We want one robot that looks after a yard all year, for households with big gardens who are tired of owning three machines. This job is the driven base and its first attachment, a lawn mower. Leaf and snow attachments come later, and the owner has to swap them alone, without tools. Plan on 1,000 a year. It's a middle-priced product, so cost matters, but it lives outdoors in rain, sun and wet clippings.

It has to pass a 700 mm garden gate and fit a dock shelter 1.3 m long and 600 mm high, where it charges itself. Two people should be able to lift it, so stay under 60 kg. I want at least 1,000 m² of open lawn cut per hour with no strips left standing, and a cutting height that the machine sets itself, from 35 to 90 mm. It must climb 15 degree banks and get over the foot of them. Give it two hours at an average 600 W from a 36 V battery. Size each driven wheel for 45 N m. The base must also be able to set an attachment's angle to the ground against 100 N m. It goes among children and pets, so design to the robotic mower safety standard, IEC 60335-2-107.

We're a small robot builder: outside shops make our parts, and a few people put them together at benches with hand tools. Any tooling has to pay for itself within three years at that volume.

## Design

## What the yard asks for

At 50 kg, a 15 degree bank pulls back with 50 × 9.81 × sin 15° = 127 N. With about 50 N of rolling drag, each of two wheels of 140 mm radius needs 12 N m. The 45 N m is for kerbs and holes. The other large load is the 100 N m on the attachment. A cutting rate of 1,000 m² an hour is width times speed: at 0.89 m/s it takes at least 312 mm.

## A base that can let go of its front

A one-piece four-wheeler with tools slung underneath would have to be lifted for every swap. An attachment hung out in front of a two-wheeled base swaps easily, but tips it: the 5.7 kg battery, 141 mm behind the axle, gives only 8 N m against 100.

So the base has two driven wheels, and each attachment carries its own front support. The mower module stands on two casters, and the base leans on it through a hitch. Uncoupled, the base settles on a sprung tail castor. That castor hangs 44 mm clear on the flat. At the foot of a 15 degree bank it has to give way by 311 × sin 15° − 44 = 36 mm, and it has 65.

## Holding the angle

The hitch is a bent 4 mm steel channel on a cross bar, pushed by a linear actuator 94 mm below the pivot. The arm shrinks to 91.6 mm at one end of the ±10 degree range, so 1,200 N still gives 110 N m. The screw locks itself, so holding takes no current.

The hitch's cheeks pass those of the tower on the base 25 mm apart, a finger's gap. The tower pulls its upper studs forward, so an 8 mm brace is welded behind the tub's 3 mm front wall. Two ribs and an 8 mm doubler stiffen the lid under the actuator's rear clevis.

## Swapping without tools

Two tapered pins, 180 mm apart, enter a block on the module. A sprung latch plate slides 3.4 mm deep into their grooves; pushing it 4.6 mm by hand frees both. The left pin runs in a slot, so the pins' spacing may stray. A floating connector closes in the same move.

## Torque at the wheel

A direct hub motor would have to make all 45 N m itself. A 200 W, 3,000 rpm motor makes 0.64 N m, and through a 49:1 planetary gearbox at 75 % that becomes 23 N m continuous at 0.89 m/s. The 45 N m peak takes 1.2 N m from the motor, about twice its rating, for short bursts. A spring-applied brake of 1 N m on the motor holds the wheel when the power is off.

The 303 stainless shaft is thinnest at its 15 mm gearbox end: 16 × 45,000 / (π × 15³) = 68 MPa, or 96 MPa with the keyseat allowed for, against about 138 in shear. Two 6004 bearings in an aluminium housing keep most of the wheel's loads out of the gearbox. The tyres are foam-filled and can't go flat.

## Cutting a strip without a gap

One large disc would cover the width, but would be about 350 mm long. Two discs whose blades reach out to 89.5 mm take 242 mm. Side by side at 184 mm centres they would leave 5 mm uncut, so the pair is turned by 20 degrees. Their paths then overlap by about 6 mm and span about 352 mm.

Each disc is driven directly by a 250 W motor and carries three pivoting blades of hardened 420 stainless. Motors, discs and guards ride on one carriage, which a Tr10 × 2 screw moves from 30 to 102 mm. The carriage only rests on the nut, so a molehill can lift it by up to 32 mm; at the highest cut no lift is left.

The guard is a comb with 6 mm slots. At blade height its front face stands 24 mm ahead of the blades. A slotted steel plate closes the outer 50 mm or so of the blades' circle from below.

## Noticing a lift or a knock

The caster stems slide in their bearings, and drop 12 mm when the nose is picked up. The magnet on each then leaves its Hall switch, and either switch alone opens the blades' enable line without software. The magnets are 8 × 5 mm and sit 2 mm below the switches, which let go after 8 to 9 mm. Magnets of 6 × 3 mm at 4 mm would let go after 3, and one drive wheel standing 3 × 520 / 216 = 7 mm low would stop the blades. The module's shell stands on rubber posts and trips two more switches after 4.5 mm. A stop button on the rear deck drops the contactor and makes the drivers brake.

## Keeping the electrics dry

Battery, main fuse and base boards sit in a folded 5052 aluminium tub under a gasketed lid. Eighty cells give 36 V × 38.4 Ah = 1,382 Wh. Every lead leaves through a sealed socket in the lid and unplugs from outside. Loops of slack cross the tilt pivot and follow the carriage. Charging current enters through two contacts inside a slot in the nose, and the main switch cuts that path too.

## Skins and frames at 1,000 a year

Frames are laser-cut and bent, and shafts turned, with no dedicated tools beyond drilling jigs. The visible panels are many and shaped, so they are moulded in ASA, the larger ones with 3.5 mm walls. They are split so that most leave a plain mould: the nose is two halves for that reason. Hood and rear cover are large, thin and open below, so they are vacuum-formed over one-sided tools. The smoked camera window curves one way only, so it is cut from polycarbonate sheet and bent hot. Pegs locate several of the bonded seams, which helps hand assembly.

## Building and opening it

Brace, tower and tail castor go on the tub first, then boards, drives, wheels, battery and lid. Hitch and actuator follow, the outer leads are plugged in, and the bonded shell comes down on four screws. The module is built up on its deck, and its hood goes on last. Finally its tail is lifted on to the pins. Blades come off with one screw each. Battery and main fuse lie under shell and lid, so changing them is a workshop job.

## Check against the brief

- **Gate, 700 mm:** met, 610 over the tyres.
- **Shelter, 1.3 m by 600 mm:** met, about 1,162 long and 542 high.
- **Under 60 kg:** the budget is 46 kg and the summed parts come nearer 50; to be weighed.
- **1,000 m² an hour:** to be tested. Straight runs give 0.352 × 0.89 × 3,600 = 1,128, but the guards' outermost slots end 81 mm from the spindles. Grass further out may stay uncut, which leaves 335 mm and 1,073. A 23 mm overlap between passes uses up the surplus before any turn, so slots, width or speed must grow.
- **No strips:** met only when driving straight, with 6 mm in hand. Turning one way tighter than about 3.3 m leaves a thin strip for the next pass. The route software must make such turns the other way or cut across them again, and the extra driving counts against the hourly area.
- **Cutting height 35 to 90 mm:** met, 30 to 102.
- **15 degree banks:** torque and castor travel are enough; grip on wet grass is to be tested. It takes a friction of at least 177 / 474 = 0.37, and more as the casters carry part of the weight; if the grip falls short, the lugs or the driven wheels' share of the weight must grow.
- **Two hours at 600 W:** met at nominal capacity, 2.3 hours; cold and aged cells are to be tested. At 80 % of capacity it's 1.8, a miss: the pack needs nine cells in parallel, or the buyer must say whether two hours may be a new pack's.
- **45 N m a wheel:** motor peak and the shaft's static strength allow it; fatigue at its keyseat is to be worked out, and the gearbox is to be bench-tested.
- **100 N m of tilt:** the actuator gives 110 at its worst end. The latch, the hitch's face and the tub's front, where welding softens the 5052, are to be load-tested, up to the actuator's 2,500 N holding limit, at which the brace alone would yield. Brace and wall must first be worked out together at the softened strength, and thickened if they fall short.
- **Swap alone, without tools:** provided for; to be tried with owners. Nothing holds up an uncoupled module's tail yet; it needs a prop.
- **Self-charging:** contacts and charging path are provided; docking is to be tested.
- **Safety standard:** to be tested. The guard is open below at its middle, and a lift at the tail leaves both casters down, so it relies on the satellite receiver's inertial sensor and on software. That chain must meet the standard's rules for safety software, or a hard-wired tilt switch be added. Robotic mowers are usually open below, but before release the standard's probes have to be tried from every side and at every cutting height; where one touches a blade, skirt or guard must close the way. Either caster alone stops the blades, so one caster standing 8 mm lower than the other can do it too, or one drive wheel standing 8 × 520 / 216 = 19 mm low. How often such hollows stop them is to be tried on rough lawns.
- **Weather:** to be tested. The bearings of the casters' stems and wheels are sealed on both sides, as open ones would wear first. If wet clippings clog the guards' 6 mm slots, these have to be redrawn.
- **Cost and tooling payback:** not costed. The many panel moulds are the main risk. Quotes for them have to be spread over 3,000 robots before any is ordered.

design.py (build123d, millimetres) builds the pieces and their assembly, and ends with product, the parts list, where each made piece names the folder of its shop programs. Its other words: bodies: what moves as one, the first standing still; joins: how the copies of a body hold; joints: a tree, each at 0 in the pose drawn; stops: copies that meet at the end of a range; loops: pins that close a linkage; couples: gears, screws, belts and cables; rolls: how it runs on the floor; springs: their two ends; cables: drawn only; order: each copy with the way it comes from, and how far; show: about six seconds of the product at work; along: threaded on before the wire is fixed; yearly: how many are made in a year; spec: the ratings, loads, sizes and flows of such a product; drives: what moves each axis; unit: two parts of one bought reducer or screw. Part 1 of 5:

FILE: design.py
"""The nose points to -y; the origin lies on the ground under the drive axle."""

import math
from functools import cache

from build123d import *


# ---------------------------------------------------------------- axes
TRACK, TYRE_D, TYRE_W = 520, 280, 90
AXLE_Z = TYRE_D / 2
PIVOT_Y, PIVOT_Z, PITCH = -208, 385, 10
CASTER_X, CASTER_Y, CASTER_D, TRAIL = 108, -617, 100, 30  # the wheels swivel clear of the shell and of the blade guards
CUT_LOW, CUT, CUT_HIGH = 30, 70, 102  # cutting height
CARRIAGE_Y, CUT_R = -384, 90
DROP, FLOAT, TAIL_TRAVEL = 12, 32, 65  # a lifted caster drops, the carriage rides up on a molehill, the tail castor gives way

# ---------------------------------------------------------------- skin
WALL, FLANGE, FLANGE_T, END_WALL = 3.5, 15, 3.5, 3
DRAFT, LEAST_DRAFT, TRIM_T, RIB_T, LAP, LAP_T = 1, 0.5, 3, 2, 12, 2.5  # of the mouldings; flanges thin to a rib's thickness at their free edge
FASCIA_DRAW, FLANK_DRAW, FENDER_DRAW, TAIL_DRAW, BUMPER_DRAW = 60, 90 + LEAST_DRAFT, 90 - LEAST_DRAFT, 170, 180 - DRAFT  # the way each leaves its core, from the nose round to the right
SKIRT, WAIST, BROW, BELT = 80, 258, 398, 412  # heights of the seams
NOSE_Y, SEAM_Y, MODULE_END, BASE_START, TAIL_SEAM, TAIL_Y = -790, -470, -253, -197, 150, 365  # a finger has 25 between the shells at either end of the pitch
NOSE_R, NOSE_TURN, CORNER_R = 340, 25, 184  # the plan of the band
BAND_HALF, BAND_T, BAND_LEAN, BAND_FOOT, BAND_NOTCH, FASCIA_PROUD = 250, 2, 12, 251, 292, 2
NOSE_TUCK, SIDE_TUCK, TAIL_TUCK, TAIL_Z, BUMPER_Z, SILL_Z, ARCH_R, LINER_X, SILL_LINER = 70, 39, 47, 240, 150, 150, 165, 212, 40
TURNS = (0, 8, 16, 25, 37, 50, 63, 76, 90)
SIDE_ROWS = [(80, 224), (113, 241), (152, 257), (185, 271), (218, 282), (258, 289), (300, 289), (339, 285), (371, 277), (392, 267), (412, 253)]  # z, half width
BROW_FOOT, BROW_IN, BROW_REBATE, BROW_OUT, COVE_AT, COVE_R = 392, -20, -3.6, 5, 10.6, 10  # outward from the band
BROW_SEAT, BROW_RIBS = -0.6, 17
DOME_T, BOND = 3.5, 0.15  # the formed wall and its glue line
HOOD_SCREW_Z, HOOD_SCREW_INSET, TONGUE, TONGUE_HALF = (285, 385), 14, 8, 20
HOOD_ROWS = ((404, 252, -759, 200), (414, 247, -754, 208), (423, 237, -747, 226), (434, 218, -737, 255), (446, 192, -724, 285), (462, 174, -700, 320), (478, 159, -668, 335), (500, 138, -590, 315), (515, 104, -480, 250), (523, 56, -370, 190), (526, 22, -220, 130))  # z, half width, tip, depth
COVER_ROWS = ((404, 254, 321, 170), (414, 250, 314, 175), (423, 244, 305, 185), (433, 226, 292, 210), (444, 199, 274, 240), (460, 176, 245, 280), (476, 161, 208, 300), (498, 139, 130, 280), (514, 104, 40, 220), (522, 58, -90, 170), (525, 22, -250, 120))
ARCH_FLAT, ARCH_Z = 84, 339
ARCH = [(112, 335), (133, 321), (147, 303), (160, 286), (181, 271), (207, 262), (233, 260), (256, WAIST)]  # the fascia's upper edge: x, z
PLATE_FLAT, PLATE_Z, PLATE_TOP = 62, 263, 317
PLATE_EDGE = [(82, 314), (98, 303), (111, 286), (117, PLATE_Z)]
PLATE_ROWS = [(255, -6.5), (272, -7), (289, -6.5), (306, -4.5), (323, -1.5)]  # z, inset
PLATE_HOLLOW = [(-10, 265), (113, 265), (108, 284), (95, 301), (82, 310), (-10, 310)]  # in its back
PANEL_TOP, PANEL_FOOT, PANEL_Z, PANEL_INSET, CHEEK = 94, 123, 92, 14, 24
LIP_Z = 76
SLOT_TOP, SLOT_Z, SLOT_MOUTH, SLOT_FOOT, SLOT_DEPTH, SLOT_TAPER, SLOT_R, CONTACT_HOLE = 261, 232, 71, 56, 30, 8, 6, 5
POCKET = [(156, 237, 20), (199, 237, 20), (197, 143, 7), (167, 132, 8)]  # x, z, corner radius
SCOOP = [(154, 230, 14), (232, 251, 0), (232, 176, 0), (166, 128, 8)]
SCOOP_BACK = [(150, 233, 17), (236, 256, 0), (236, 174, 0), (163, 121, 11)]
POCKET_AT, POCKET_TURN, POCKET_TIP = (179, -728, 201), 36, 8
HORN, HORN_DEPTH, SONAR_D = (16.5, 28), 34, 25
STRIPE = [(149, -760), (192, -760), (192, -440), (176, -345), (143, -345), (149, -480)]  # in plan
STRIPE_T, CROWN_T = 1.5, 3
CROWN = [(0, -576, 0), (46, -576, 14), (49, -452, 20), (110, -385, 16), (110, -322, 12), (0, -322, 0)]  # in plan
CROWN_ROWS = [(-552, 32, 30, 510), (-500, 33, 28, 525), (-440, 34, 26, 536), (-385, 34, 26, 538), (-332, 33, 27, 531)]  # y, half widths at foot and top, z
HUMP_Z, HUMP_Y, HUMP_HALF, HUMP_FROM, HUMP_TO, HUMP_R = 542, -80, 93, -175, 110, (270, 640)
FIN_ROWS = [(95, -50, 135, 462, 496), (150, -20, 150, 464, 492), (185, 5, 160, 458, 487), (216, 30, 168, 447, 481)]  # x, y from and to, z from and to
FIN_FOOT = (184, 211, 60, 150)
STOP_Y, STOP_TILT, STOP_Z = 190, 22, 498
APRON_Z, APRON_RAKE = 40, 50  # beside the discs the skirts reach down into the grass
PEG_D, PEG_PLAY, PEG_INSET, FASCIA_PEGS, SILL_PEGS = 4, 0.4, 9.5, (150, 230), (-185, -160)  # pegs locate the bonded seams
BOSS_D, BOSS_HOLE, FOOT_HALF, FOOT_H = 9, 3.4, 14, 13  # bosses for 4.2 tapping screws; the feet of the base's shell
REAR_SONAR, KEY_WINDOW = (70, 215), (76, 68)
SIDES, UP = (1, -1), (Align.CENTER, Align.CENTER, Align.MIN)

# ---------------------------------------------------------------- the base's inside
SHEET, PLATE_T, GASKET_T, SQUEEZE, SPACER_D, WASHER_T = 3, 4, 3, 1, 9, 1  # spacers stop the foam gaskets at a third
TUB_X, TUB_FRONT, TUB_BACK, TUB_Z, RIM_Z, RIM_W, RIM_LINE = 185, -150, 243, 95, 250, 23, 14
FLOOR, RIM_X, LID_Z = TUB_Z + SHEET, TUB_X + RIM_LINE, RIM_Z + GASKET_T - SQUEEZE
LID_TOP = LID_Z + SHEET
FOOT_Y = (-132, 215)
FEET = [(s * RIM_X, y) for s in SIDES for y in FOOT_Y]
LID_SCREWS = [(s * RIM_X, y) for s in SIDES for y in (-45, 42, 129)] + [(x, y) for x in (-120, 0, 120) for y in (TUB_FRONT - RIM_LINE, TUB_BACK + RIM_LINE)]
SOCKETS = {"Signal": (16, 1.5, 12, 1, 45), "Control": (18, 0.75, 16, 0.75, 62), "Power": (25, 1.5, 22, 1, 60), "Aerial": (6.35, 0.706, 6.35, 0.706, 24)}  # neck and its pitch, coupling thread and its pitch, height with the plug; M12 of IEC 61076-2-101, M16 of IEC 61076-2-106, SMA
SOCKET_NECK, SOCKET_NOSE, SOCKET_BACK = 5, 14, 12
O_RINGS, O_RING_DEPTH = {"Signal": (17, 1.5), "Control": (19, 1.5), "Power": (26, 1.5), "Aerial": (7.5, 1.5), "Isolator": (42, 2)}, 0.75  # bore and cord; the groove's depth, in cords
LID_SOCKETS = {"Signal": {"camera": (-56, -126), "siren": (-90, -104), "stop": (62, -70), "right sonar": (104, -60), "left sonar": (-104, -60)},
               "Control": {"hitch bus": (112, -126), "actuator": (-62, -78)},  # these carry the battery's voltage
               "Power": {"hitch": (68, -118)}, "Aerial": {"satellite": (72, 16), "mobile": (-72, 16), "local": (-100, 16)}}
VENT_AT, SIREN_AT = (110, 190), (-135, -118)
LID_RIB_X, LID_RIB_H, DOUBLER_T, LID_DOUBLER, BRACE_Z = 36, 22, 8, (96, 90), (188, 243)
SIREN_STUDS = [(SIREN_AT[0], SIREN_AT[1] + s * 28) for s in SIDES]
PILOT_D, AXLE_PCD, RIM_PCD, RATIO = 42, 60, 62, 49
GEARBOX_END, STATOR_END, BRAKE_END, FLANGE_PCD, BRAKE_PCD = -79, -149, -173, 70, 48
MOTOR_FLAT, SUN_BORE, BRAKE_DISC = 3, (GEARBOX_END + 3, -56), (-164, -158)  # flats on both ends of the motor's shaft drive the sun and the brake disc
AXLE_BEARINGS, SLEEVES, SEAL_AT, SLEEVE_L = (3, 31), (15, 43), 46, 16  # from the tub's wall outward
HOUSING_OUT = [(36, 0, 0.3), (36, 1.5), (40, 1.5, 0.5), (40, 8, 0.5), (25, 8), (25, 53, 1)]  # r, z, chamfer; the step takes an O-ring 72 x 2, outside the screws
HOUSING_IN = [(PILOT_D / 2, 0, 0.6), (PILOT_D / 2, 43.3), (17.5, 43.3), (17.5, 53, 0.8)]  # 6004 seat, 25 x 35 x 7 seal seat
SHAFT_OUT = [(7.48, -30, 0.8), (7.48, -3), (12.5, -3, 0.5), (12.5, 3, 0.3), (10.005, 3), (10.005, 43), (9.99, 43.5), (9.99, 94, 0.8)]
KEYS = [(5, 22, -16.5, 7.5), (6, 28, 77, 10)]  # DIN 6885 A: width, length, middle, shaft radius
SLEEVE_OUT, SLEEVE_IN = [(12.5, 0, 0.5), (12.5, SLEEVE_L, 0.5)], [(10.05, 0, 0.4), (10.05, SLEEVE_L, 0.4)]
HUB_FACE, HUB_END, HUB_KEYWAY = 69, 95, 12.8
HUB_OUT = [(16, 59, 0.5), (16, 61), (42, 61, 0.5), (42, HUB_FACE, 0.5), (18, HUB_FACE), (18, HUB_END, 1)]
HUB_IN, HUB_GROOVE = [(10, 59, 0.5), (10, HUB_END, 0.5)], (17.2, 86, 90)
BEAD_R, BEAD_HALF, BEAD_GRIP, RIM_WEB, RIM_RING_T, LUGS = 76, 32, 1, 6, 3, 16
DRIVER, MAIN, MODULE = (70, 90, 4), (160, 96, 5), (140, 84, 5)  # boards: length, width, holes from the edges
COMPUTER, RECEIVER = (85, 56, 3.5), (60, 44, 4)
BOARD_T, STANDOFF_L = 1.6, 10
BASE_BOARDS = [(MAIN, 0, -90), (DRIVER, 130, -90), (DRIVER, -130, -90)]
CASE_BOARDS = [(COMPUTER, -68, 82), (RECEIVER, 14, 76)]
BATTERY_Y, CELL_D, CELL_L, CELL_PITCH, SERIES, PARALLEL = 141, 21.2, 70.6, 23, 10, 8
CELL_PLAY = 0.65  # across a sleeve's floor: the pack comes welded, and all its cells enter at once
HOLDER, HOLDER_FLOOR, PAD, PAD_X, PAD_GAP, CASE_T = (240, 194, 14), 3, (30, 140, 10), 100, 7, 1.5
CELL_Z = FLOOR + PAD_GAP + HOLDER_FLOOR
PACK_TOP = CELL_Z + CELL_L + HOLDER_FLOOR
CASE_TOP = PACK_TOP + PAD_GAP + CASE_T
CASE_STUDS = [(s * 137, BATTERY_Y + dy) for s in SIDES for dy in (-70, 70)]
POLE_X, POLE_Y = (SERIES - 1) * CELL_PITCH / 2, (PARALLEL - 1) * CELL_PITCH / 2
POLES = [(s * POLE_X, BATTERY_Y + t * POLE_Y) for s, t in ((-1, 1), (1, 1), (1, -1))]  # plus, minus, balance lead
BMS_Y, CONTACTOR_AT, FUSE_AT, POLE_HOLE = 186, (80, 88), (10, 126), 14
ISOLATOR_AT, ISOLATOR_D, ISOLATOR_L, ISOLATOR_STUD, ISOLATOR_POLE = (145, 205), 40, 36, 27, 10
ISOLATOR_STUDS = [(ISOLATOR_AT[0], ISOLATOR_AT[1] + s * ISOLATOR_STUD) for s in SIDES]
SWITCH_STUDS = [(CONTACTOR_AT[0], CONTACTOR_AT[1] + s * 28) for s in SIDES] + [(FUSE_AT[0] + s * 33, FUSE_AT[1]) for s in SIDES]
CLEVIS, CLEVIS_EYE, CLEVIS_SLOT, CLEVIS_FLOOR, CLEVIS_SCREW = (45, 30, 48), 36, 20.4, 7, 16
CLEVIS_PIN_OUT, CLEVIS_PIN_GROOVE = [(6, -2.5, 0.5), (6, 0), (3.975, 0), (3.975, 48.5, 0.6)], (3, 45.3, 46.05)
CASTOR_Y, CASTOR_TRAIL, ROLLER_D, ROLLER_W, ROLLER_Z = TUB_BACK + 50, 18, 56, 24, 72  # pushed home, it clears the foot of a 20 degree bank
CASTOR_CROWN = ROLLER_Z + ROLLER_D / 2 + 9
CASTOR_STUDS = [(s * 24, z) for s in SIDES for z in (190, 226)]
COVER_HOLES = [((0, STOP_Y, STOP_Z), (0, math.sin(math.radians(STOP_TILT)), math.cos(math.radians(STOP_TILT))), 32), ((0, -30, 535), (0, 0, 1), 14)]  # stop button, antenna leads
ANTENNA_Z = 536

# ---------------------------------------------------------------- the hitch
HITCH_X, HITCH_Y, HITCH_Z, FINGER_GAP, TOWER_T, TOWER_Z = 139, -244, (215, 400), 25, 5, (104, 236)  # the cheeks pass each other a finger's gap apart, ISO 13854
TOWER_X, BUSH_SPACE = HITCH_X + FINGER_GAP + TOWER_T, FINGER_GAP - 0.5
TOWER_THROAT_R = 14  # where the cheeks rise round the tub's rim
TOWER_STUDS, BRACE_STUDS = ([(s * 140, z) for s in SIDES] for z in (120, 224))
BUSH_OUT, BUSH_IN = [(12, 0, 0.3), (12, BUSH_SPACE), (9.04, BUSH_SPACE), (9.04, BUSH_SPACE + 8, 0.6)], [(6, 0, 0.4), (6, BUSH_SPACE + 8, 0.4)]
BAR_OUT, BAR_GROOVES = [(5.92, -TOWER_X - 4.5, 1), (5.92, TOWER_X + 4.5, 1)], [(4.5, -TOWER_X - 1.45, -TOWER_X - 0.3), (4.5, TOWER_X + 0.3, TOWER_X + 1.45)]  # the bushes close in by 0.08 when pressed
RAM_Z, RAM_BACK, RAM_FRONT = LID_TOP + CLEVIS_EYE, -24, HITCH_Y + PLATE_T + CLEVIS_EYE
PIN_X, PIN_Z, PLUG_Z, PLUG_SCREW = 90, 318, 362, 32
PIN_OUT = [(6.95, -3.5, 0.5), (6.95, 0), (15, 0, 0.3), (15, 5, 0.5), (10, 5), (10, 37), (5, 50)]
PIN_GROOVE, PIN_SLOT = (6.5, 30.2, 34.6), 3  # the left pin runs in a slot, so that the pins' spacing may stray
BUFFERS = [(s * 115, z) for s in SIDES for z in (230, 386)]

# ---------------------------------------------------------------- the module's inside
DECK_Z, DECK_X, BULKHEAD_TOP, GUSSET_X, DOOR_HALF, DOOR_TOP = 190, 196, 400, 146, 212, 410
DECK_TOP = DECK_Z + SHEET
BUMP_STROKE, LUG_HALF, LUG_HOLE = 25, 13, 6.6  # the rear lugs then meet the bulkhead
POSTS, POST_H, LUG_T, BUMP_X = [(184, -560), (184, MODULE_END - BUMP_STROKE - LUG_HALF)], 30, 3.2, 165
MAGNET_D, MAGNET_T, SENSOR_H = 6, 3, 26  # 74 mT at a Hall switch 4 away; under its 25 mT at 4.5 aside or 3 further off
LIFT_MAGNET_D, LIFT_MAGNET_T, LIFT_GAP = 8, 5, 2  # under 25 mT only 8 to 9 further off, so that shallow hollows don't stop the blades
POST_TOP = DECK_TOP + POST_H
LATCH_Y, LATCH_H, LATCH_START, LATCH_END, LATCH_THROW, LATCH_HOLE = -276.5, 40, -108, 250, 4.6, 22.4  # it catches 3.4 deep and lets go with 1.2 to spare
SPRING_L, SPRING_D, SPRING_WIRE = 26, 10, 1.2
RECEIVER_SCREWS = [(s * 55, PIN_Z + dz) for s in SIDES for dz in (-16, 16)]
LATCH_FRAME, LATCH_DEPTH, LATCH_WAY, PIN_WAY, SPRING_WAY = (-138, 124), 34, 3.6, 20.4, 11.2
LATCH_RIBS, LATCH_BRIDGES = [-128, *(s * x for s in SIDES for x in (18, RECEIVER_SCREWS[0][0], PIN_X, 116))], (-122, -110, -69, 0, 69, 110)
SOCKET_PCD, NUT_HOLE, FORK_TOP, FORK_HALF, STEM_PCD = 50, 24, 111, 35, 29
SOCKET_OUT = [(18, 0, 1), (18, 52), (31, 52, 0.5), (31, 62, 0.5)]
SOCKET_IN = [(11, 0, 0.4), (11, 3), (13.99, 3), (13.99, 62, 0.5)]  # 6001 seats
SOCKET_TOP = DECK_Z - DOUBLER_T
SOCKET_Z = SOCKET_TOP - SOCKET_OUT[-1][1]
STEM_SHOULDER = SOCKET_TOP + DROP - FORK_TOP
STEM_OUT = [(5.9, -3, 0.3), (5.9, 0), (20, 0, 0.5), (20, 7, 0.5), (8.25, 7), (8.25, 12, 0.3), (5.98, 12), (5.98, STEM_SHOULDER, 0.3), (5, STEM_SHOULDER), (5, STEM_SHOULDER + 15, 1)]  # it slides in its bearings
STEM_RELIEF, STEM_TOP = (3.9, STEM_SHOULDER, STEM_SHOULDER + 3), FORK_TOP + STEM_OUT[-1][1]
BRACKET_H, BRACKET_T, BRACKET_W, BRACKET_LEG = STEM_TOP + LIFT_MAGNET_T + LIFT_GAP + SENSOR_H - DECK_TOP, 4, 16, 12
SPACER_OUT, SPACER_IN = [(8, 0, 0.3), (8, 43, 0.3)], [(6.1, 0), (6.1, 43)]
FORK_IN = FORK_HALF - PLATE_T
HAT_OUT, HAT_IN = [(6, 0, 0.3), (6, FORK_IN - 14), (3.99, FORK_IN - 14), (3.99, FORK_IN, 0.4)], [(3.1, 0), (3.1, FORK_IN)]
CARRIAGE_TURN, DISC_SPAN, ROD_SPAN, PILLAR_SPAN, MOTOR_PCD, CUP_PCD, CUP_D = -20, 184, 170, 80, 50, 104, 86
CARRIAGE_Z, CARRIAGE_T, ROD_L = 32, 5, 155  # above the blades
YOKE_T, GUARD_T, GUARD_FOOT, CUP_WINDOW, CUP_H = 8, 4, -7, (26, 44), 136
GUARD_IN, GUARD_OUT, GUARD_SIDE = CUT_R + 4, CUT_R + 24, CUT_R + 14
COMB_SLOT, COMB_TOP, SKID_FROM = 6, 11, 39  # ISO 13857: behind a slot of 6 the blades keep 20 away
COMB, SHORT_COMB, SKID_SLOTS = range(-44, 37, 10), range(-84, -53, 10), range(54, 79, 12)  # outward from the spindle
SKID_SCREWS = [(u, s * v) for u, v in ((45, 89), (96, 28)) for s in SIDES]
ROD_OUT, ROD_THREAD = [(5.94, 0, 0.6), (5.94, ROD_L, 0.6)], 16
GUIDE_FOOT, GUIDE_HEAD = CUT_HIGH + CARRIAGE_Z + CARRIAGE_T - DECK_TOP, CUT_LOW + CARRIAGE_Z + CARRIAGE_T + ROD_L - DECK_TOP  # its ends stop the carriage
GUIDE_OUT = [(10.9, GUIDE_FOOT, 1), (10.9, 0), (23, 0, 0.4), (23, 5, 0.5), (11, 5), (11, GUIDE_HEAD, 0.5)]
GUIDE_IN, GUIDE_SCREW = [(6, GUIDE_FOOT, 0.5), (6, GUIDE_HEAD, 0.5)], 17
BRIDGE_Z, NUT_SCREW, LIFT_SCREWS, LEAD = DECK_TOP + ROD_L, 16, [(s * 9, y) for s in SIDES for y in (-10, 23)], 2
THRUST_OUT, THRUST_IN = [(23, 0, 0.4), (23, 4, 0.5), (13, 4), (13, 10, 0.5)], [(11, 0, 0.4), (11, 7), (9, 7), (9, 10, 0.3)]  # 608 seat
HOME_AT, MAGNET_HOLE, FLOAT_HOLE = (0, 46), MAGNET_D + 0.1, 5.3
COUPLING_OUT, COUPLING_IN, COUPLING_SCREWS = [(9, -36, 0.5), (9, -10, 0.5)], [(4, -36, 0.4), (4, -10, 0.4)], (-16, -30)  # below the height motor
DISC_T, DISC_PROFILE, DISC_Z, DISC_PCD, BLADE_R = 2, [(12.1, 0), (28, 0, 6), (46, 12, 8), (CUT_R - 16, 12)], 13.1, 37, CUT_R - 27
DISC_HUB_OUT = [(11.95, -3, 0.4), (11.95, 0), (24, 0, 0.4), (24, 7, 0.5), (12, 7), (12, 17, 0.5)]
DISC_HUB_IN, DISC_KEYWAY = [(6, -3, 0.4), (6, 17, 0.4)], 7.8
BLADE, BLADE_HOLE, BLADE_BEVEL = (36, 18, 0.8), 7.3, 20
BOX, BOX_Y, MAST_Y, CAMERA_Z = (160, 200, 50), -600, -692, 364
MAST_HALF, MAST_DEPTH, MAST_HEAD, MAST_PLINTH = 23, 25, 20, 20  # at the camera, above it, and above the box
BOX_Z = DECK_TOP + GASKET_T - SQUEEZE
BOX_SCREWS = [(s * 88, BOX_Y + dy) for s in SIDES for dy in (-86, 75)]
DECK_BOARDS = [(MODULE, 0, -648), (DRIVER, 38, -554), (DRIVER, -38, -554)]

# ---------------------------------------------------------------- upright plugs on the boards: x, y from the board's middle
DRIVER_PLUGS = {"power": (-14, -38), "phases": (0, 38), "hall": (29, -21), "bus": (14, -39)}
MAIN_PLUGS = {"right": (54, 38), "hitch": (28, 38), "plus": (9, 38), "minus": (-9, 38), "battery": (-28, 38), "left": (-54, 38), "computer": (-73, -8), "siren": (-73, -28), "dock": (70, -16), "charge": (70, 6),
              "right bus": (60, -41), "right brake": (43, -41), "hitch bus": (25, -41), "coil": (8, -41), "stop": (-6, -41), "actuator": (-24, -40), "left brake": (-43, -41), "left bus": (-60, -41),
              "right sonar": (58, -30), "left sonar": (-56, -30)}
XT30_PITCH, XT60_PITCH, PLUG_H, ROW_Y = 5, 7.2, 10, 12
ROW = {  # the leads that leave the module's box, in one row under its cable entry: x, diameter, and the pitch of two single wires
    "left hall": (-62, 4, 0), "left sonar": (-52, 4, 0), "left bump": (-43, 4, 0), "left drop": (-34, 4, 0), "dock": (-25, 3, XT30_PITCH), "charge": (-16, 3, XT30_PITCH), "hitch": (-4, 4, XT60_PITCH),
    "hitch bus": (7, 5, 0), "home": (16, 4, 0), "height": (25, 4, 0), "right drop": (34, 4, 0), "right bump": (43, 4, 0), "right sonar": (52, 4, 0), "right hall": (62, 4, 0)}
MODULE_PLUGS = {"right": (22, 36), "left": (-22, 36), "right bus": (46, 35), "left bus": (-46, 35), **{name: (x, ROW_Y) for name, (x, *_) in ROW.items() if "hall" not in name}}
ENTRY_Y, ENTRY, ENTRY_WINDOW, ENTRY_FLANGE = DECK_BOARDS[0][2] + ROW_Y, (156, 44, 17), (136, 22), 5  # the plugs pass through the window
ENTRY_SCREWS = [(s * 72, ENTRY_Y + t * 16) for s in SIDES for t in SIDES]
GROMMET_HOLE, PHASES_D, BEND = 22, 7, 3.2  # the motor's plug passes through the hole; a cable's bend, in diameters
BOX_GROMMETS = [(x + DRIVER_PLUGS["phases"][0], y + DRIVER_PLUGS["phases"][1]) for _, x, y in DECK_BOARDS[1:]]


# ---------------------------------------------------------------- helpers
def sin(degrees):
    return math.sin(math.radians(degrees))


def cos(degrees):
    return math.cos(math.radians(degrees))


def tan(degrees):
    return math.tan(math.radians(degrees))


def steps(start, end, count):
    return [start + (end - start) * k / count for k in range(count + 1)]


def both(points):
    """A right half, from the middle round to the middle, with its mirror image."""
    return [p for p in points if p[0]] + [(-p[0], *p[1:]) for p in points[::-1] if p[0]]


def outline(points, plane=Plane.XY):
    """A face through corners (u, v) or (u, v, radius)."""
    face = Face(Wire.make_polygon([(p[0], p[1]) for p in points]))
    for u, v, *r in points:
        if r and r[0]:
            face = face.fillet_2d(r[0], [min(face.vertices(), key=lambda c: math.hypot(c.X - u, c.Y - v))])
    return plane * (face if face.normal_at().Z > 0 else -face)


def across(x):
    return Plane.YZ.offset(x)


def facing(y):
    """Sketch x and z at y; it extrudes toward the nose."""
    return Plane.XZ.offset(-y)


def level(z):
    return Plane.XY.offset(z)


def block(x0, x1, y0, y1, z0, z1):
    return Solid.make_box(x1 - x0, y1 - y0, z1 - z0, Plane((x0, y0, z0)))


def between(rows, knots, at):
    """The row at `at`, on curves through the rows that never overshoot them."""
    gaps = [b - a for a, b in zip(knots, knots[1:])]
    rates = [[(v - u) / h for u, v in zip(a, b)] for a, b, h in zip(rows, rows[1:], gaps)]
    slopes = [rates[0], *([2 * p * q / (p + q) if p * q > 0 else 0 for p, q in zip(a, b)] for a, b in zip(rates, rates[1:])), rates[-1]]
    k = min(max(sum(at >= knot for knot in knots) - 1, 0), len(gaps) - 1)
    t, h = (at - knots[k]) / gaps[k], gaps[k]
    return [(1 + 2 * t) * (1 - t) ** 2 * a + t * (1 - t) ** 2 * h * p + t * t * (3 - 2 * t) * b + t * t * (t - 1) * h * q for a, b, p, q in zip(rows[k], rows[k + 1], slopes[k], slopes[k + 1])]


def plan(turn):
    """The band's two arcs: how far out and how far back it is where it has turned so far."""
    first = min(turn, NOSE_TURN)
    return (NOSE_R - CORNER_R) * sin(first) + CORNER_R * sin(turn), (NOSE_R - CORNER_R) * (1 - cos(first)) + CORNER_R * (1 - cos(turn))


PLAN_HALF, PLAN_DEPTH = plan(90)


def side_x(z):
    return between(SIDE_ROWS, [row[0] for row in SIDE_ROWS], z)[1]


def nose_point(turn, z, inset):
    """A point of the nose, `inset` behind the fascia's face."""
    tuck = (max(WAIST - z, 0) / (WAIST - SKIRT)) ** 2
    x, y = plan(turn)
    inset -= FASCIA_PROUD
    return x * (1 - SIDE_TUCK * tuck / BAND_HALF) - inset * sin(turn), NOSE_Y + (z - WAIST) * tan(BAND_LEAN) + NOSE_TUCK * tuck + (y + inset * cos(turn)) / cos(BAND_LEAN), z


def nose_y(x, z, inset):
    return min((nose_point(turn, z, inset) for turn in steps(0, 90, 900)), key=lambda p: abs(p[0] - x))[1]


def nose(z, inset):
    points = [nose_point(turn, z, inset) for turn in TURNS]
    return [Edge.make_spline(points, [(1, 0, 0), (0, 1, 0)]), Edge.make_line(points[-1], (points[-1][0], SEAM_Y, z))]


def flank(z, inset):
    front = nose_point(90, z, inset)[0]
    return [Edge.make_spline([(front, SEAM_Y, z), (side_x(z) - inset, MODULE_END, z)], [(0.12 * (side_x(z) - inset - front) / 36, 1, 0), (0, 1, 0)])]


def side(z, inset):
    return [Edge.make_line((side_x(z) - inset, BASE_START, z), (side_x(z) - inset, TAIL_SEAM, z))]


def tail(z, inset):
    end = TAIL_Y - TAIL_TUCK * ((z - TAIL_Z) / (BELT - TAIL_Z)) ** 2
    points = [(x / PLAN_HALF * (side_x(z) - inset), TAIL_SEAM + (1 - y / PLAN_DEPTH) * (end - inset - TAIL_SEAM), z) for x, y in map(plan, TURNS)]
    return [Edge.make_spline(points, [(1, 0, 0), (0, -1, 0)])]


def haunch(z, inset):
    """The tail, run on along the side as far as the wheel."""
    return [*tail(z, inset), Edge.make_line((side_x(z) - inset, TAIL_SEAM, z), (side_x(z) - inset, 90, z))]


def nose_lap(z, inset):
    """Where the skirt reaches in behind the fascia."""
    return [Edge.make_line((front_x(z) - inset, SEAM_Y - LAP, z), (front_x(z) - inset, SEAM_Y + 1, z))]


def tail_lap(z, inset):
    """Where the fender reaches in behind the tail."""
    return [Edge.make_line((side_x(z) - inset, TAIL_SEAM - 1, z), (side_x(z) - inset - 0.7, TAIL_SEAM + LAP, z))]


def strip(curve, z, outer, inner):
    a, b = curve(z, outer), curve(z, inner)
    return Wire([*a, Edge.make_line(a[-1] @ 1, b[-1] @ 1), *b, Edge.make_line(b[0] @ 0, a[0] @ 0)])


@cache
def skin(curve, z0, z1, outer=0, inner=WALL):
    """The right half of the skin between two heights and two depths."""
    return Solid.make_loft([strip(curve, z, outer, inner) for z in steps(z0, z1, math.ceil((z1 - z0) / 22))])


def flange(curve, z, way, depth=FLANGE):
    """A level flange behind the skin. Its seam face lies at z; its back, toward `way`, tapers."""
    return Solid.make_loft([strip(curve, z + way * thick, WALL / 2, reach) for thick, reach in ((0, depth), (RIB_T, depth), (FLANGE_T, WALL - 1))], ruled=True)


def upright_flange(point, z0, z1, way, root=FLANGE_T):
    """Its seam face runs through point(z, inset); its back, toward `way`, tapers."""
    sections = []
    for thick, reach in ((0, FLANGE - 1), (RIB_T, FLANGE - 1), (root, WALL - 1)):
        a, b = (Edge.make_spline([Vector(point(z, inset)) + Vector(way) * thick for z in steps(z0, z1, 7)]) for inset in (WALL / 3, reach))
        sections.append(Wire([a, Edge.make_line(a @ 1, b @ 1), b, Edge.make_line(b @ 0, a @ 0)]))
    return Solid.make_loft(sections, ruled=True)


def rib(x_at, y, z0, z1, way):
    """An upright flange behind a side wall."""
    return upright_flange(lambda z, inset: (x_at(z) - inset, y, z), z0, z1, (0, way, 0))


def toward_wall(x, y, z, draw):
    """The place of a shelf, whose x runs along the draw."""
    return Pos(x, y, z) * Rot(0, 0, draw - 90)


def shelf(tip, half, thick, gusset, below=0, above=0):
    """A shelf with a gusset along each edge, all thickening from the tip toward the wall. The angles are those of the gussets, the underside and the top."""
    sections = []
    for x in (tip, 140):
        grow, top = x * tan(LEAST_DRAFT), thick + x * tan(above)
        crest = top + 1 + (x - tip) * tan(gusset)
        sections.append(outline(both([(half + grow, -x * tan(below)), (half + grow, crest), (half - RIB_T - grow, crest), (half - RIB_T - grow, top)]), across(x)).outer_wire())
    return Solid.make_loft(sections, ruled=True)


def tapered(face, length, angle=DRAFT):
    """A prism that narrows along its face's normal."""
    return Solid.extrude_taper(face, face.normal_at() * length, angle)


def cored(plane, spots, d, depth):
    """Holes that narrow from `plane` along its normal; they have their size half way."""
    flare = depth / 2 * tan(0.6 * DRAFT)
    return [Solid.make_cone(d / 2 + flare, d / 2 - flare, depth, Plane(plane.from_local_coords(spot), z_dir=plane.z_dir)) for spot in spots]


@cache
def dome(rows):
    """The outer face of the hood or the cover, through its contour lines; it runs on past its open end."""
    knots = [0]
    for a, b in zip(rows, rows[1:]):
        knots.append(knots[-1] + math.dist(a[:3], b[:3]) ** 0.7)
    way, grid = math.copysign(1, -rows[0][2]), []
    for z, half, tip, depth in (between(rows, knots, at) for at in steps(0, knots[-1], 16)):
        right = [(x * half / PLAN_HALF, tip + way * y * depth / PLAN_DEPTH, z) for x, y in map(plan, TURNS)]
        right += [(half, right[-1][1] + (MODULE_END + way * 250 - right[-1][1]) * k, z) for k in (0.1, 0.25, 0.55, 1)]
        grid.append([(-x, y, z) for x, y, z in right[:0:-1]] + right)
    face = Face.make_surface_from_array_of_points(grid, tol=0.3, min_deg=3, max_deg=3)
    return face if face.normal_at(0.5, 0.5).Z > 0 else -face


@cache
def layer(rows, thickness):
    """A layer on a dome; a negative one lies under its face."""
    return Solid.thicken(dome(rows), thickness)


@cache
def under(rows, lift=0):
    return Solid.extrude(dome(rows).moved(Pos(0, 0, lift)), (0, 0, -150))


def left(right):
    with BuildPart() as part:
        add(right)
        mirror(about=Plane.YZ, mode=Mode.REPLACE)
    return part.part


def pegs(spots, way, play=0):
    """Pegs that stand through the next piece's flange; with play, their holes."""
    return [Solid.make_cylinder((PEG_D + play) / 2, FLANGE_T + 1 + play, Plane(Vector(spot) - Vector(way), z_dir=way)) for spot in spots]


def waist_pegs(curve):
    return [curve(WAIST, PEG_INSET)[0] @ share for share in (0.15, 0.6)]


def fascia_pegs():
    return [(front_x(z) - WALL + 0.8, SEAM_Y - LAP + PEG_D, z) for z in FASCIA_PEGS]


def sill_pegs():
    return [(side_x(WAIST) - PEG_INSET, y, WAIST) for y in SILL_PEGS]


# ---------------------------------------------------------------- the module's shell
def band_plane(z):
    """Square to the band's leaning axis, through its foremost point at z."""
    return Plane(nose_point(0, z, FASCIA_PROUD), x_dir=(1, 0, 0), z_dir=(0, sin(BAND_LEAN), cos(BAND_LEAN)))


@cache
def band_blank():
    with BuildPart() as part:
        with BuildSketch(band_plane(BAND_FOOT - 10)):
            for inset, mode in ((0, Mode.ADD), (BAND_T, Mode.SUBTRACT)):
                x, y = plan(NOSE_TURN)
                x, y, half = x - inset * sin(NOSE_TURN), y + inset * cos(NOSE_TURN), PLAN_HALF - inset
                with BuildLine():
                    ThreePointArc((-x, y), (0, inset), (x, y))
                    RadiusArc((x, y), (half, PLAN_DEPTH), inset - CORNER_R)
                    RadiusArc((-x, y), (-half, PLAN_DEPTH), CORNER_R - inset)
                    Polyline((half, PLAN_DEPTH), (half, 400), (-half, 400), (-half, PLAN_DEPTH))
                make_face(mode=mode)
        extrude(amount=260)
        add(block(-300, 300, -900, SEAM_Y, BAND_FOOT, BROW - BOND), mode=Mode.INTERSECT)
    return part.part


@cache
def make_band():
    with BuildPart() as part:
        add(band_blank())
        notch = NOSE_TURN - 1  # it clears the slot
        extrude(outline([(0, NOSE_R), (-400 * sin(notch), NOSE_R - 400 * cos(notch)), (400 * sin(notch), NOSE_R - 400 * cos(notch))], band_plane(BAND_NOTCH)), amount=-80, mode=Mode.SUBTRACT)
    return part.part


def band_rebate():
    """The band's room in the right fascia; the step at the band's notch runs along the draw."""
    x, y = plan(NOSE_TURN - 1)
    way = Vector(sin(FASCIA_DRAW + 5), -cos(FASCIA_DRAW + 5)) * 20
    land = outline([(-5, -50), (x + way.X, -50), (x + way.X, y + way.Y), (x - way.X, y - way.Y), (-5, y - way.Y)], band_plane(BAND_NOTCH))
    return band_blank() - Solid.extrude(land, band_plane(BAND_NOTCH).z_dir * -80)


def panel_half(z):
    return PANEL_TOP + (PANEL_FOOT - PANEL_TOP) * (PLATE_Z - z) / (PLATE_Z - PANEL_Z)


def panel_face(grow, z0=60):
    return outline([(-1, z0), (panel_half(z0) + grow, z0), (PANEL_TOP + grow, PLATE_Z), (-1, PLATE_Z)], facing(-600))


def pocket_plane(depth=0):
    """The floor of the scoop."""
    return Plane(POCKET_AT, z_dir=(sin(POCKET_TURN) * cos(POCKET_TIP), -cos(POCKET_TURN) * cos(POCKET_TIP), -sin(POCKET_TIP))).offset(-depth)


def before_pocket(depth, reach=80):
    return Solid.make_box(300, 300, reach, pocket_plane(depth)).moved(Pos(*(pocket_plane().x_dir + pocket_plane().y_dir) * -150))


def horn_face(y, half_x, half_z):
    return Face(Wire([Edge.make_ellipse(half_z, half_x, Plane((POCKET_AT[0], y, POCKET_AT[2]), x_dir=(0, 0, 1), z_dir=(0, -1, 0)))]))


def horn_section(y, wall=0):
    return horn_face(y, *(half + wall - (y - POCKET_AT[1]) * tan(DRAFT) for half in HORN))


def lug(curve, post, draw, tip=-14, half=LUG_HALF):
    """A gusseted shelf that stands on a rubber post."""
    return shelf(tip, half, LUG_T, 11, below=DRAFT).moved(toward_wall(*post, POST_TOP, draw)) & skin(curve, POST_TOP - 8, WAIST - 4, WALL / 2, 130)


def cheek(z):
    """The cheek's face slopes in to the dark panel: its inner and its outer edge."""
    return [Vector(x, nose_y(x, z, inset), z) for x, inset in ((panel_half(z), PANEL_INSET - 2), (panel_half(z) + CHEEK, 0))]


CHEEK_HEIGHTS = steps(SKIRT - 10, PLATE_Z, 6)


@cache
def fascia_moulding():
    # two halves, bonded and filled on the middle line, so that each draws with its lug from a plain mould
    with BuildPart() as part:
        add(skin(nose, SKIRT, ARCH_Z + 10))
        with BuildSketch(facing(-400)):
            with BuildLine():
                Spline((ARCH_FLAT, ARCH_Z), *ARCH, tangents=((1, 0), (1, -0.05)))
                Polyline(ARCH[-1], (ARCH[-1][0], 400), (-5, 400), (-5, ARCH_Z), (ARCH_FLAT, ARCH_Z))
            make_face()
        extrude(amount=500, mode=Mode.SUBTRACT)
        # the cheeks slope in to the dark panel
        walls, cheeks, back = [], [], Vector(0, WALL + 1, 0)
        for a, b in map(cheek, CHEEK_HEIGHTS):
            near, far = a - (b - a) * 0.2, a + (b - a) * 1.4
            walls.append(Wire.make_polygon([near + back, far + back, far - back, near - back]))
            cheeks.append(Wire.make_polygon([(-5, -740, a.Z), (a.X, -740 + 40, a.Z), a, a + (b - a) * 1.5, (b.X + CHEEK / 2, -830, a.Z), (-5, -830, a.Z)]))
        add(Solid.make_loft(walls) & skin(nose, SKIRT, PLATE_Z + 8, WALL / 2, PANEL_INSET))
        add(Solid.make_loft(cheeks), mode=Mode.SUBTRACT)
        # the scoop and its pocket
        backing = Solid.extrude(outline(SCOOP_BACK, facing(-600)), (0, -300, 0)) & before_pocket(WALL)
        add(backing & skin(nose, SKIRT + 20, WAIST + 4, WALL / 2, 40))
        scoop = Solid.extrude(outline(SCOOP, facing(-600)), (0, -300, 0)) & before_pocket(0)
        floor = scoop.faces().filter_by(pocket_plane()).sort_by(Axis.Y)[-1]
        add(scoop, mode=Mode.SUBTRACT)
        extrude(floor, amount=40, dir=(sin(FASCIA_DRAW), -cos(FASCIA_DRAW), -tan(2 * DRAFT)), mode=Mode.SUBTRACT)  # its lower wall runs along the draw
        extrude(horn_face(-600, HORN[0] + 2.5, HORN[1] + 2.5), amount=300, mode=Mode.SUBTRACT)
        add(pegs(fascia_pegs(), (-sin(FASCIA_DRAW), cos(FASCIA_DRAW), 0)))
        add(lug(nose, POSTS[0], FASCIA_DRAW, -22, LUG_HALF + 3))
        for z in (PLATE_Z + 10, BAND_NOTCH - 5):  # ribs behind the name plate
            add(flange(nose, z, -1, 12) & Solid.extrude(outline([(0, -900), (132, -900), (132, -760), (0, -700)]), (0, 0, 400)))
        add(band_rebate(), mode=Mode.SUBTRACT)
    return part.part


@cache
def make_fascia_right():
    with BuildPart() as part:
        add(fascia_moulding())
        add(pierce(level(POST_TOP), POSTS[:1], LUG_HOLE, 5) + pierce(level(POST_TOP), [(BUMP_X, POSTS[0][1])], MAGNET_HOLE, 5), mode=Mode.SUBTRACT)
    return part.part


def make_fascia_left():
    return left(make_fascia_right())


@cache
def make_pocket_right():
    mouth, waist, throat = POCKET_AT[1] - 22, POCKET_AT[1] + 12, POCKET_AT[1] + HORN_DEPTH
    with BuildPart() as part:
        extrude(outline(POCKET, facing(-600)), amount=300)
        extrude(outline([(x + (1 if x < 200 else 0), z - 1 + 2 * (z < 200), r) for x, z, r in SCOOP], facing(-600)), amount=300, mode=Mode.INTERSECT)
        add(before_pocket(0, 2), mode=Mode.INTERSECT)
        sleeve = [horn_face(y, SONAR_D / 2 + wall, SONAR_D / 2 + wall + 0.1) for y, wall in ((throat + 1, 2.4), (throat + 10, 2.2))]
        add(Solid.make_loft([face.outer_wire() for face in (horn_section(mouth, 2), horn_section(waist + 3, 2), *sleeve)], ruled=True) - before_pocket(-1))
        add(Solid.make_loft([horn_section(mouth, 1.4).outer_wire(), horn_section(waist + 3, 2.6).outer_wire()]) & before_pocket(-1.5, 2.5))
        # an upright oval horn keeps the beam off the grass
        loft([horn_section(mouth), horn_section(waist), horn_face(throat, SONAR_D / 2 - 1.6, SONAR_D / 2 - 1.5)], ruled=True, mode=Mode.SUBTRACT)
        with Locations(Plane((POCKET_AT[0], throat, POCKET_AT[2]), z_dir=(0, 1, 0))):
            Cone(SONAR_D / 2 + 0.05, SONAR_D / 2 + 0.15, 10, align=UP, mode=Mode.SUBTRACT)
    return part.part


def make_pocket_left():
    return left(make_pocket_right())

def make_name_plate():
    with BuildPart() as part:
        add(Solid.make_loft([strip(nose, z, inset, -0.1) for z, inset in PLATE_ROWS]))
        with BuildSketch(facing(-600)):
            with BuildLine():
                Spline((PLATE_FLAT, PLATE_TOP), *PLATE_EDGE, tangents=((1, 0), (0.2, -1)))
                Polyline(PLATE_EDGE[-1], (-5, PLATE_Z), (-5, PLATE_TOP), (PLATE_FLAT, PLATE_TOP))
            make_face()
        extrude(amount=300, mode=Mode.INTERSECT)
        hollow = Solid.make_loft([strip(nose, z, inset + TRIM_T, WALL) for z, inset in PLATE_ROWS])
        add(hollow & tapered(outline(PLATE_HOLLOW, facing(NOSE_Y + 22)), 35, 4 * DRAFT), mode=Mode.SUBTRACT)
        mirror(about=Plane.YZ)
    return part.part


SLOT_Y = nose_point(0, SLOT_Z, PANEL_INSET)[1]


def slot_face(depth, grow):
    taper, rise = SLOT_TAPER * depth / SLOT_DEPTH, depth * tan(DRAFT)
    shift = rise * (SLOT_MOUTH - SLOT_FOOT) / (SLOT_TOP - SLOT_Z)
    return outline(both([(SLOT_MOUTH + grow - taper - shift, SLOT_TOP + grow - rise), (SLOT_FOOT + grow - taper + shift, SLOT_Z - grow + rise, SLOT_R + grow)]), facing(SLOT_Y + depth))


def contact_place(s):
    """The middle of one of the slot's end walls."""
    inward, upward = Vector(-s * SLOT_TAPER, SLOT_DEPTH, 0), Vector(s * (SLOT_MOUTH - SLOT_FOOT), 0, SLOT_TOP - SLOT_Z)
    return Location(Plane(Vector(s * SLOT_FOOT, SLOT_Y, SLOT_Z) + inward * 0.6 + upward / 2, x_dir=inward, z_dir=upward.cross(inward) * s))


def panel_moulding():
    with BuildPart() as part:
        add(skin(nose, PANEL_Z, PLATE_Z + 5, PANEL_INSET + 0.1, PANEL_INSET + 3))
        extrude(outline([(-1, 60), (panel_half(60) + 10, 60), (PANEL_TOP + 9, 300), (-1, 300)], facing(-600)), amount=300, mode=Mode.INTERSECT)
        mirror(about=Plane.YZ)
        liner = skin(nose, SLOT_Z - 10, PLATE_Z + 10, PANEL_INSET + 1.5, 70)
        add(Solid.make_loft([slot_face(d, 3).outer_wire() for d in (-5, SLOT_DEPTH + 3)]) & (liner + liner.mirror(Plane.YZ)))
        loft([slot_face(-15, 0), slot_face(SLOT_DEPTH, 0)], mode=Mode.SUBTRACT)
    return part.part


def make_panel():
    with BuildPart() as part:
        add(panel_moulding())
        with Locations(*map(contact_place, SIDES)):
            Cylinder(CONTACT_HOLE / 2, 10, mode=Mode.SUBTRACT)  # for the charging leads
    return part.part


def make_lip():
    with BuildPart() as part:
        add(skin(nose, LIP_Z, PANEL_Z, PANEL_INSET - 6, PANEL_INSET + 3))
        add(skin(nose, LIP_Z - 2, PANEL_Z - TRIM_T, PANEL_INSET - 2, PANEL_INSET + 10), mode=Mode.SUBTRACT)
        extrude(panel_face(-0.5), amount=300, mode=Mode.INTERSECT)
        mirror(about=Plane.YZ)
    return part.part


BROW_Y = nose_point(0, BROW, FASCIA_PROUD)[1]


def brow_line(out, end=SEAM_Y):
    """The band's plan, `out` further out, from the right end to the left: ends of its lines and arcs, with each arc's radius."""
    x, y = plan(NOSE_TURN)
    x, y, half = x + out * sin(NOSE_TURN), BROW_Y + y - out * cos(NOSE_TURN), PLAN_HALF + out
    return [(half, end, 0), (half, BROW_Y + PLAN_DEPTH, 0), (x, y, CORNER_R + out), (-x, y, NOSE_R + out), (-half, BROW_Y + PLAN_DEPTH, CORNER_R + out), (-half, end, 0)]


def make_brow():
    """A channel, open below, whose cross ribs rest on the band."""
    lean, roof, seat = (BELT - BROW_FOOT) * tan(DRAFT), BELT - TRIM_T, BROW + 0.05
    # a lip laps the band's back from end to end; the groove before it holds the polyurethane bead
    lip = [(BROW_REBATE - RIB_T, roof), (BROW_REBATE - RIB_T + lean, BROW_FOOT), (BROW_REBATE - lean, BROW_FOOT), (BROW_REBATE, roof)]
    with BuildPart() as part:
        with BuildLine() as path:
            line = brow_line(0)
            for (x0, y0, _), (x1, y1, radius) in zip(line, line[1:]):
                RadiusArc((x0, y0), (x1, y1), radius) if radius else Line((x0, y0), (x1, y1))
        with BuildSketch(facing(SEAM_Y)):
            with Locations((PLAN_HALF, 0)):
                add(outline([(BROW_IN, BROW_FOOT), (BROW_IN + TRIM_T, BROW_FOOT), (BROW_IN + TRIM_T + lean, roof), *lip, (BROW_SEAT - lean, roof), (BROW_SEAT, seat), (BROW_OUT - lean, seat), (BROW_OUT, BELT), (BROW_IN - lean, BELT)]))
            with Locations((PLAN_HALF + COVE_AT, BROW)):
                Circle(COVE_R, mode=Mode.SUBTRACT)
        sweep(path=path.line)
        web = outline([(BROW_IN + 1, BROW_FOOT), (BROW_REBATE - RIB_T / 2, BROW_FOOT), (BROW_REBATE - RIB_T / 2, seat), (BROW_SEAT + 0.5, seat), (BROW_SEAT + 0.5, roof + 1), (BROW_IN + 1, roof + 1)], facing(5))
        web = Solid.extrude(web, (0, -10, 0)) & tapered(rectangle(60, RIB_T - 0.5, 0, level(BROW_FOOT - 1)), 25, -DRAFT)
        for along in steps(RIB_T / 3, path.wire().length - RIB_T / 3, BROW_RIBS - 1):
            spot, way = (f(along, PositionMode.LENGTH) for f in (path.wire().position_at, path.wire().tangent_at))
            add(web.moved(Location(Plane(spot, x_dir=(-way.Y, way.X, 0), z_dir=(0, 0, 1)))))
        extrude(outline([(SEAM_Y, BELT + 1), (SEAM_Y - lean * 0.6, BROW_FOOT - 1), (SEAM_Y + 5, BROW_FOOT - 1), (SEAM_Y + 5, BELT + 1)], across(0)), amount=300, both=True, mode=Mode.SUBTRACT)
    return part.part


def front_x(z):
    return nose_point(90, z, 0)[0]


HOOD_SCREWS = [(s * (side_x(z) - HOOD_SCREW_INSET), z) for s in SIDES for z in HOOD_SCREW_Z]


@cache
def make_shoulder_right():
    with BuildPart() as part:
        add(skin(flank, WAIST, BELT))
        add(flange(flank, WAIST, 1))
        add(flange(flank, BELT, -1, FLANGE + 3))
        add(rib(front_x, SEAM_Y, WAIST, BELT, 1))
        add(rib(side_x, MODULE_END, WAIST, BELT, -1))
        add(pegs(waist_pegs(flank), (0, 0, -1)))
        for x, z in HOOD_SCREWS[:2]:  # bosses for the hood's screws, on hollow stems
            half, flare = BOSS_D / 2, 30 * tan(2 * DRAFT)
            boss = outline([(x - half, z - half, half - 0.1), (x + 25, z - half - flare), (x + 25, z + half + flare), (x - half, z + half, half - 0.1)], facing(MODULE_END))
            side_view = outline([(x - 10, MODULE_END + 1), (x + 30, MODULE_END + 1), (x + 30, MODULE_END - 17 - flare), (x - 10, MODULE_END - 17)])
            add(Solid.extrude(boss, (0, -20, 0)) & Solid.extrude(side_view, (0, 0, BELT)) & skin(flank, WAIST, BELT, WALL - 1.5, 40))
            add(tapered(outline([(x + half, z - 2.5), *((side_x(h) - WALL - 0.5, h) for h in (z - 2.5, z + 2.5)), (x + half, z + 2.5)], facing(MODULE_END)), 15), mode=Mode.SUBTRACT)
        add(cored(facing(MODULE_END), HOOD_SCREWS[:2], BOSS_HOLE, 15), mode=Mode.SUBTRACT)
    return part.part


def make_shoulder_left():
    return left(make_shoulder_right())


@cache
def skirt_moulding():
    with BuildPart() as part:
        add(skin(flank, SKIRT, WAIST))
        add(flange(flank, WAIST, -1))
        add(rib(front_x, SEAM_Y, SKIRT + 40, WAIST, 1))
        add(rib(side_x, MODULE_END, SKIRT + 40, WAIST, -1))
        add(lug(flank, POSTS[1], FLANK_DRAW))
        add(skin(nose_lap, SKIRT + 42, BAND_FOOT - 1, WALL + BOND, WALL + BOND + LAP_T))
        for _, y, z in fascia_pegs():
            extrude(rectangle(LAP, PEG_D + PEG_PLAY, 2, across(200), y, z), amount=60, mode=Mode.SUBTRACT)
        # the apron keeps toes out, and trips the bump switches when it is pushed
        extrude(Face(strip(flank, SKIRT, 0, WALL)), amount=SKIRT - APRON_Z, dir=(0, 0, -1))
        extrude(outline([(SEAM_Y - 1, SKIRT - 4), (SEAM_Y + APRON_RAKE, APRON_Z - 1), (SEAM_Y - 1, APRON_Z - 1)], across(200)), amount=50, mode=Mode.SUBTRACT)
    return part.part


@cache
def make_skirt_right():
    with BuildPart() as part:
        add(skirt_moulding())
        add(pierce(level(POST_TOP), POSTS[1:], LUG_HOLE, 5) + pegs(waist_pegs(flank), (0, 0, -1), PEG_PLAY), mode=Mode.SUBTRACT)
    return part.part


def make_skirt_left():
    return left(make_skirt_right())


HOOD_BOX = (-300, 300, -900, MODULE_END - BOND, BELT + BOND, 600)
COVER_BOX = (-300, 300, BASE_START + BOND, 400, BELT + BOND, 600)


def make_hood():
    with BuildPart() as part:
        add(layer(HOOD_ROWS, -DOME_T))
        add(block(*HOOD_BOX), mode=Mode.INTERSECT)
    return part.part


TONGUE_Y, TONGUE_Z = BROW_Y - BROW_IN, BROW_FOOT - 7
TONGUE_DRAW = Plane((0, TONGUE_Y + 12, TONGUE_Z), x_dir=(1, 0, 0), z_dir=(0, -1, 1))


def tongue_room(wall):
    """What lies behind the tongue's hook, stem and top."""
    y, z = TONGUE_Y + 2 + wall, BROW_FOOT - 1 - wall
    section = outline([(y - 20, z - 10), (y + 40, z - 10), (y + 40, 470), (y, 470), (y, z), (y - 20, z)], across(-TONGUE_HALF))
    return Solid.extrude(section, (2 * TONGUE_HALF, 0, 0)) & under(HOOD_ROWS, -1.4 * (DOME_T + wall))


def make_tongue():
    """Bonded under the hood's nose, it hooks under the brow; three ribs stand behind it."""
    edge, foot = TONGUE_Y, TONGUE_Z
    with BuildPart() as part:
        hook = [(edge - TONGUE, foot), (edge + 10, foot, 4), (edge + 24, 470), (edge + 2, 470), (edge + 2, BROW_FOOT - 0.3), (edge - TONGUE + 3, BROW_FOOT - 0.3), (edge - TONGUE, BROW_FOOT - 2.5)]
        extrude(outline(hook, across(0)), amount=TONGUE_HALF + 1, both=True)
        add(tapered(rectangle(2 * TONGUE_HALF, 200, 0, TONGUE_DRAW), 80), mode=Mode.INTERSECT)
        add(under(HOOD_ROWS, -1), mode=Mode.INTERSECT)
        add(layer(HOOD_ROWS, -DOME_T), mode=Mode.SUBTRACT)
        for s in SIDES:
            add(tapered(rectangle(TONGUE_HALF - TRIM_T - RIB_T / 2, 200, 0, TONGUE_DRAW, s * (TONGUE_HALF - TRIM_T + RIB_T / 2) / 2), 80) & tongue_room(TRIM_T), mode=Mode.SUBTRACT)
    return part.part


@cache
def make_stripe_right():
    with BuildPart() as part:
        add(layer(HOOD_ROWS, STRIPE_T))
        extrude(outline(STRIPE, level(BELT + 2)), amount=150, mode=Mode.INTERSECT)
    return part.part


def make_stripe_left():
    return left(make_stripe_right())


def crown_ridge(inset):
    (front, *_), *_, (back, *_) = CROWN_ROWS
    sections = [outline(both([(foot + 2 - inset, z - 36), (top - inset, z - inset, 5 - inset)]), facing(y)).outer_wire() for y, foot, top, z in CROWN_ROWS]
    return Solid.make_loft(sections) & tapered(rectangle(100, back - front - 2 * inset, 0, level(490), 0, (front + back) / 2), 60)


def make_crown():
    with BuildPart() as part:
        add(layer(HOOD_ROWS, CROWN_T))
        extrude(outline(both(CROWN), level(BELT)), amount=150, mode=Mode.INTERSECT)
        add(crown_ridge(0) - under(HOOD_ROWS, CROWN_T / 2))
        add(crown_ridge(CROWN_T), mode=Mode.SUBTRACT)
    return part.part


def end_wall(rows, y):
    """The section of a shell at its open end, less a doorway for the hitch."""
    top = (under(rows) & Face.make_rect(700, 400, Plane((0, y, BELT + 200), x_dir=(1, 0, 0), z_dir=(0, -1, 0)))).faces()[0]
    crest = max(top.edges(), key=lambda e: e.center().Z)
    crest = sorted(((p.X, p.Z) for p in map(crest.position_at, steps(0, 1, 24))))
    flanks = [(side_x(z), z) for z in steps(WAIST, BELT, 7)]
    with BuildSketch() as wall:
        with BuildLine():
            Spline(*[(-x, z) for x, z in flanks[:-1]], crest[0])
            Spline(*crest)
            Spline(*flanks[:-1], crest[-1])
            Line(flanks[0], (-flanks[0][0], WAIST))
        make_face()
        add(outline(both([(DOOR_HALF, WAIST - 10), (DOOR_HALF, DOOR_TOP, 10)])), mode=Mode.SUBTRACT)
    return wall.sketch
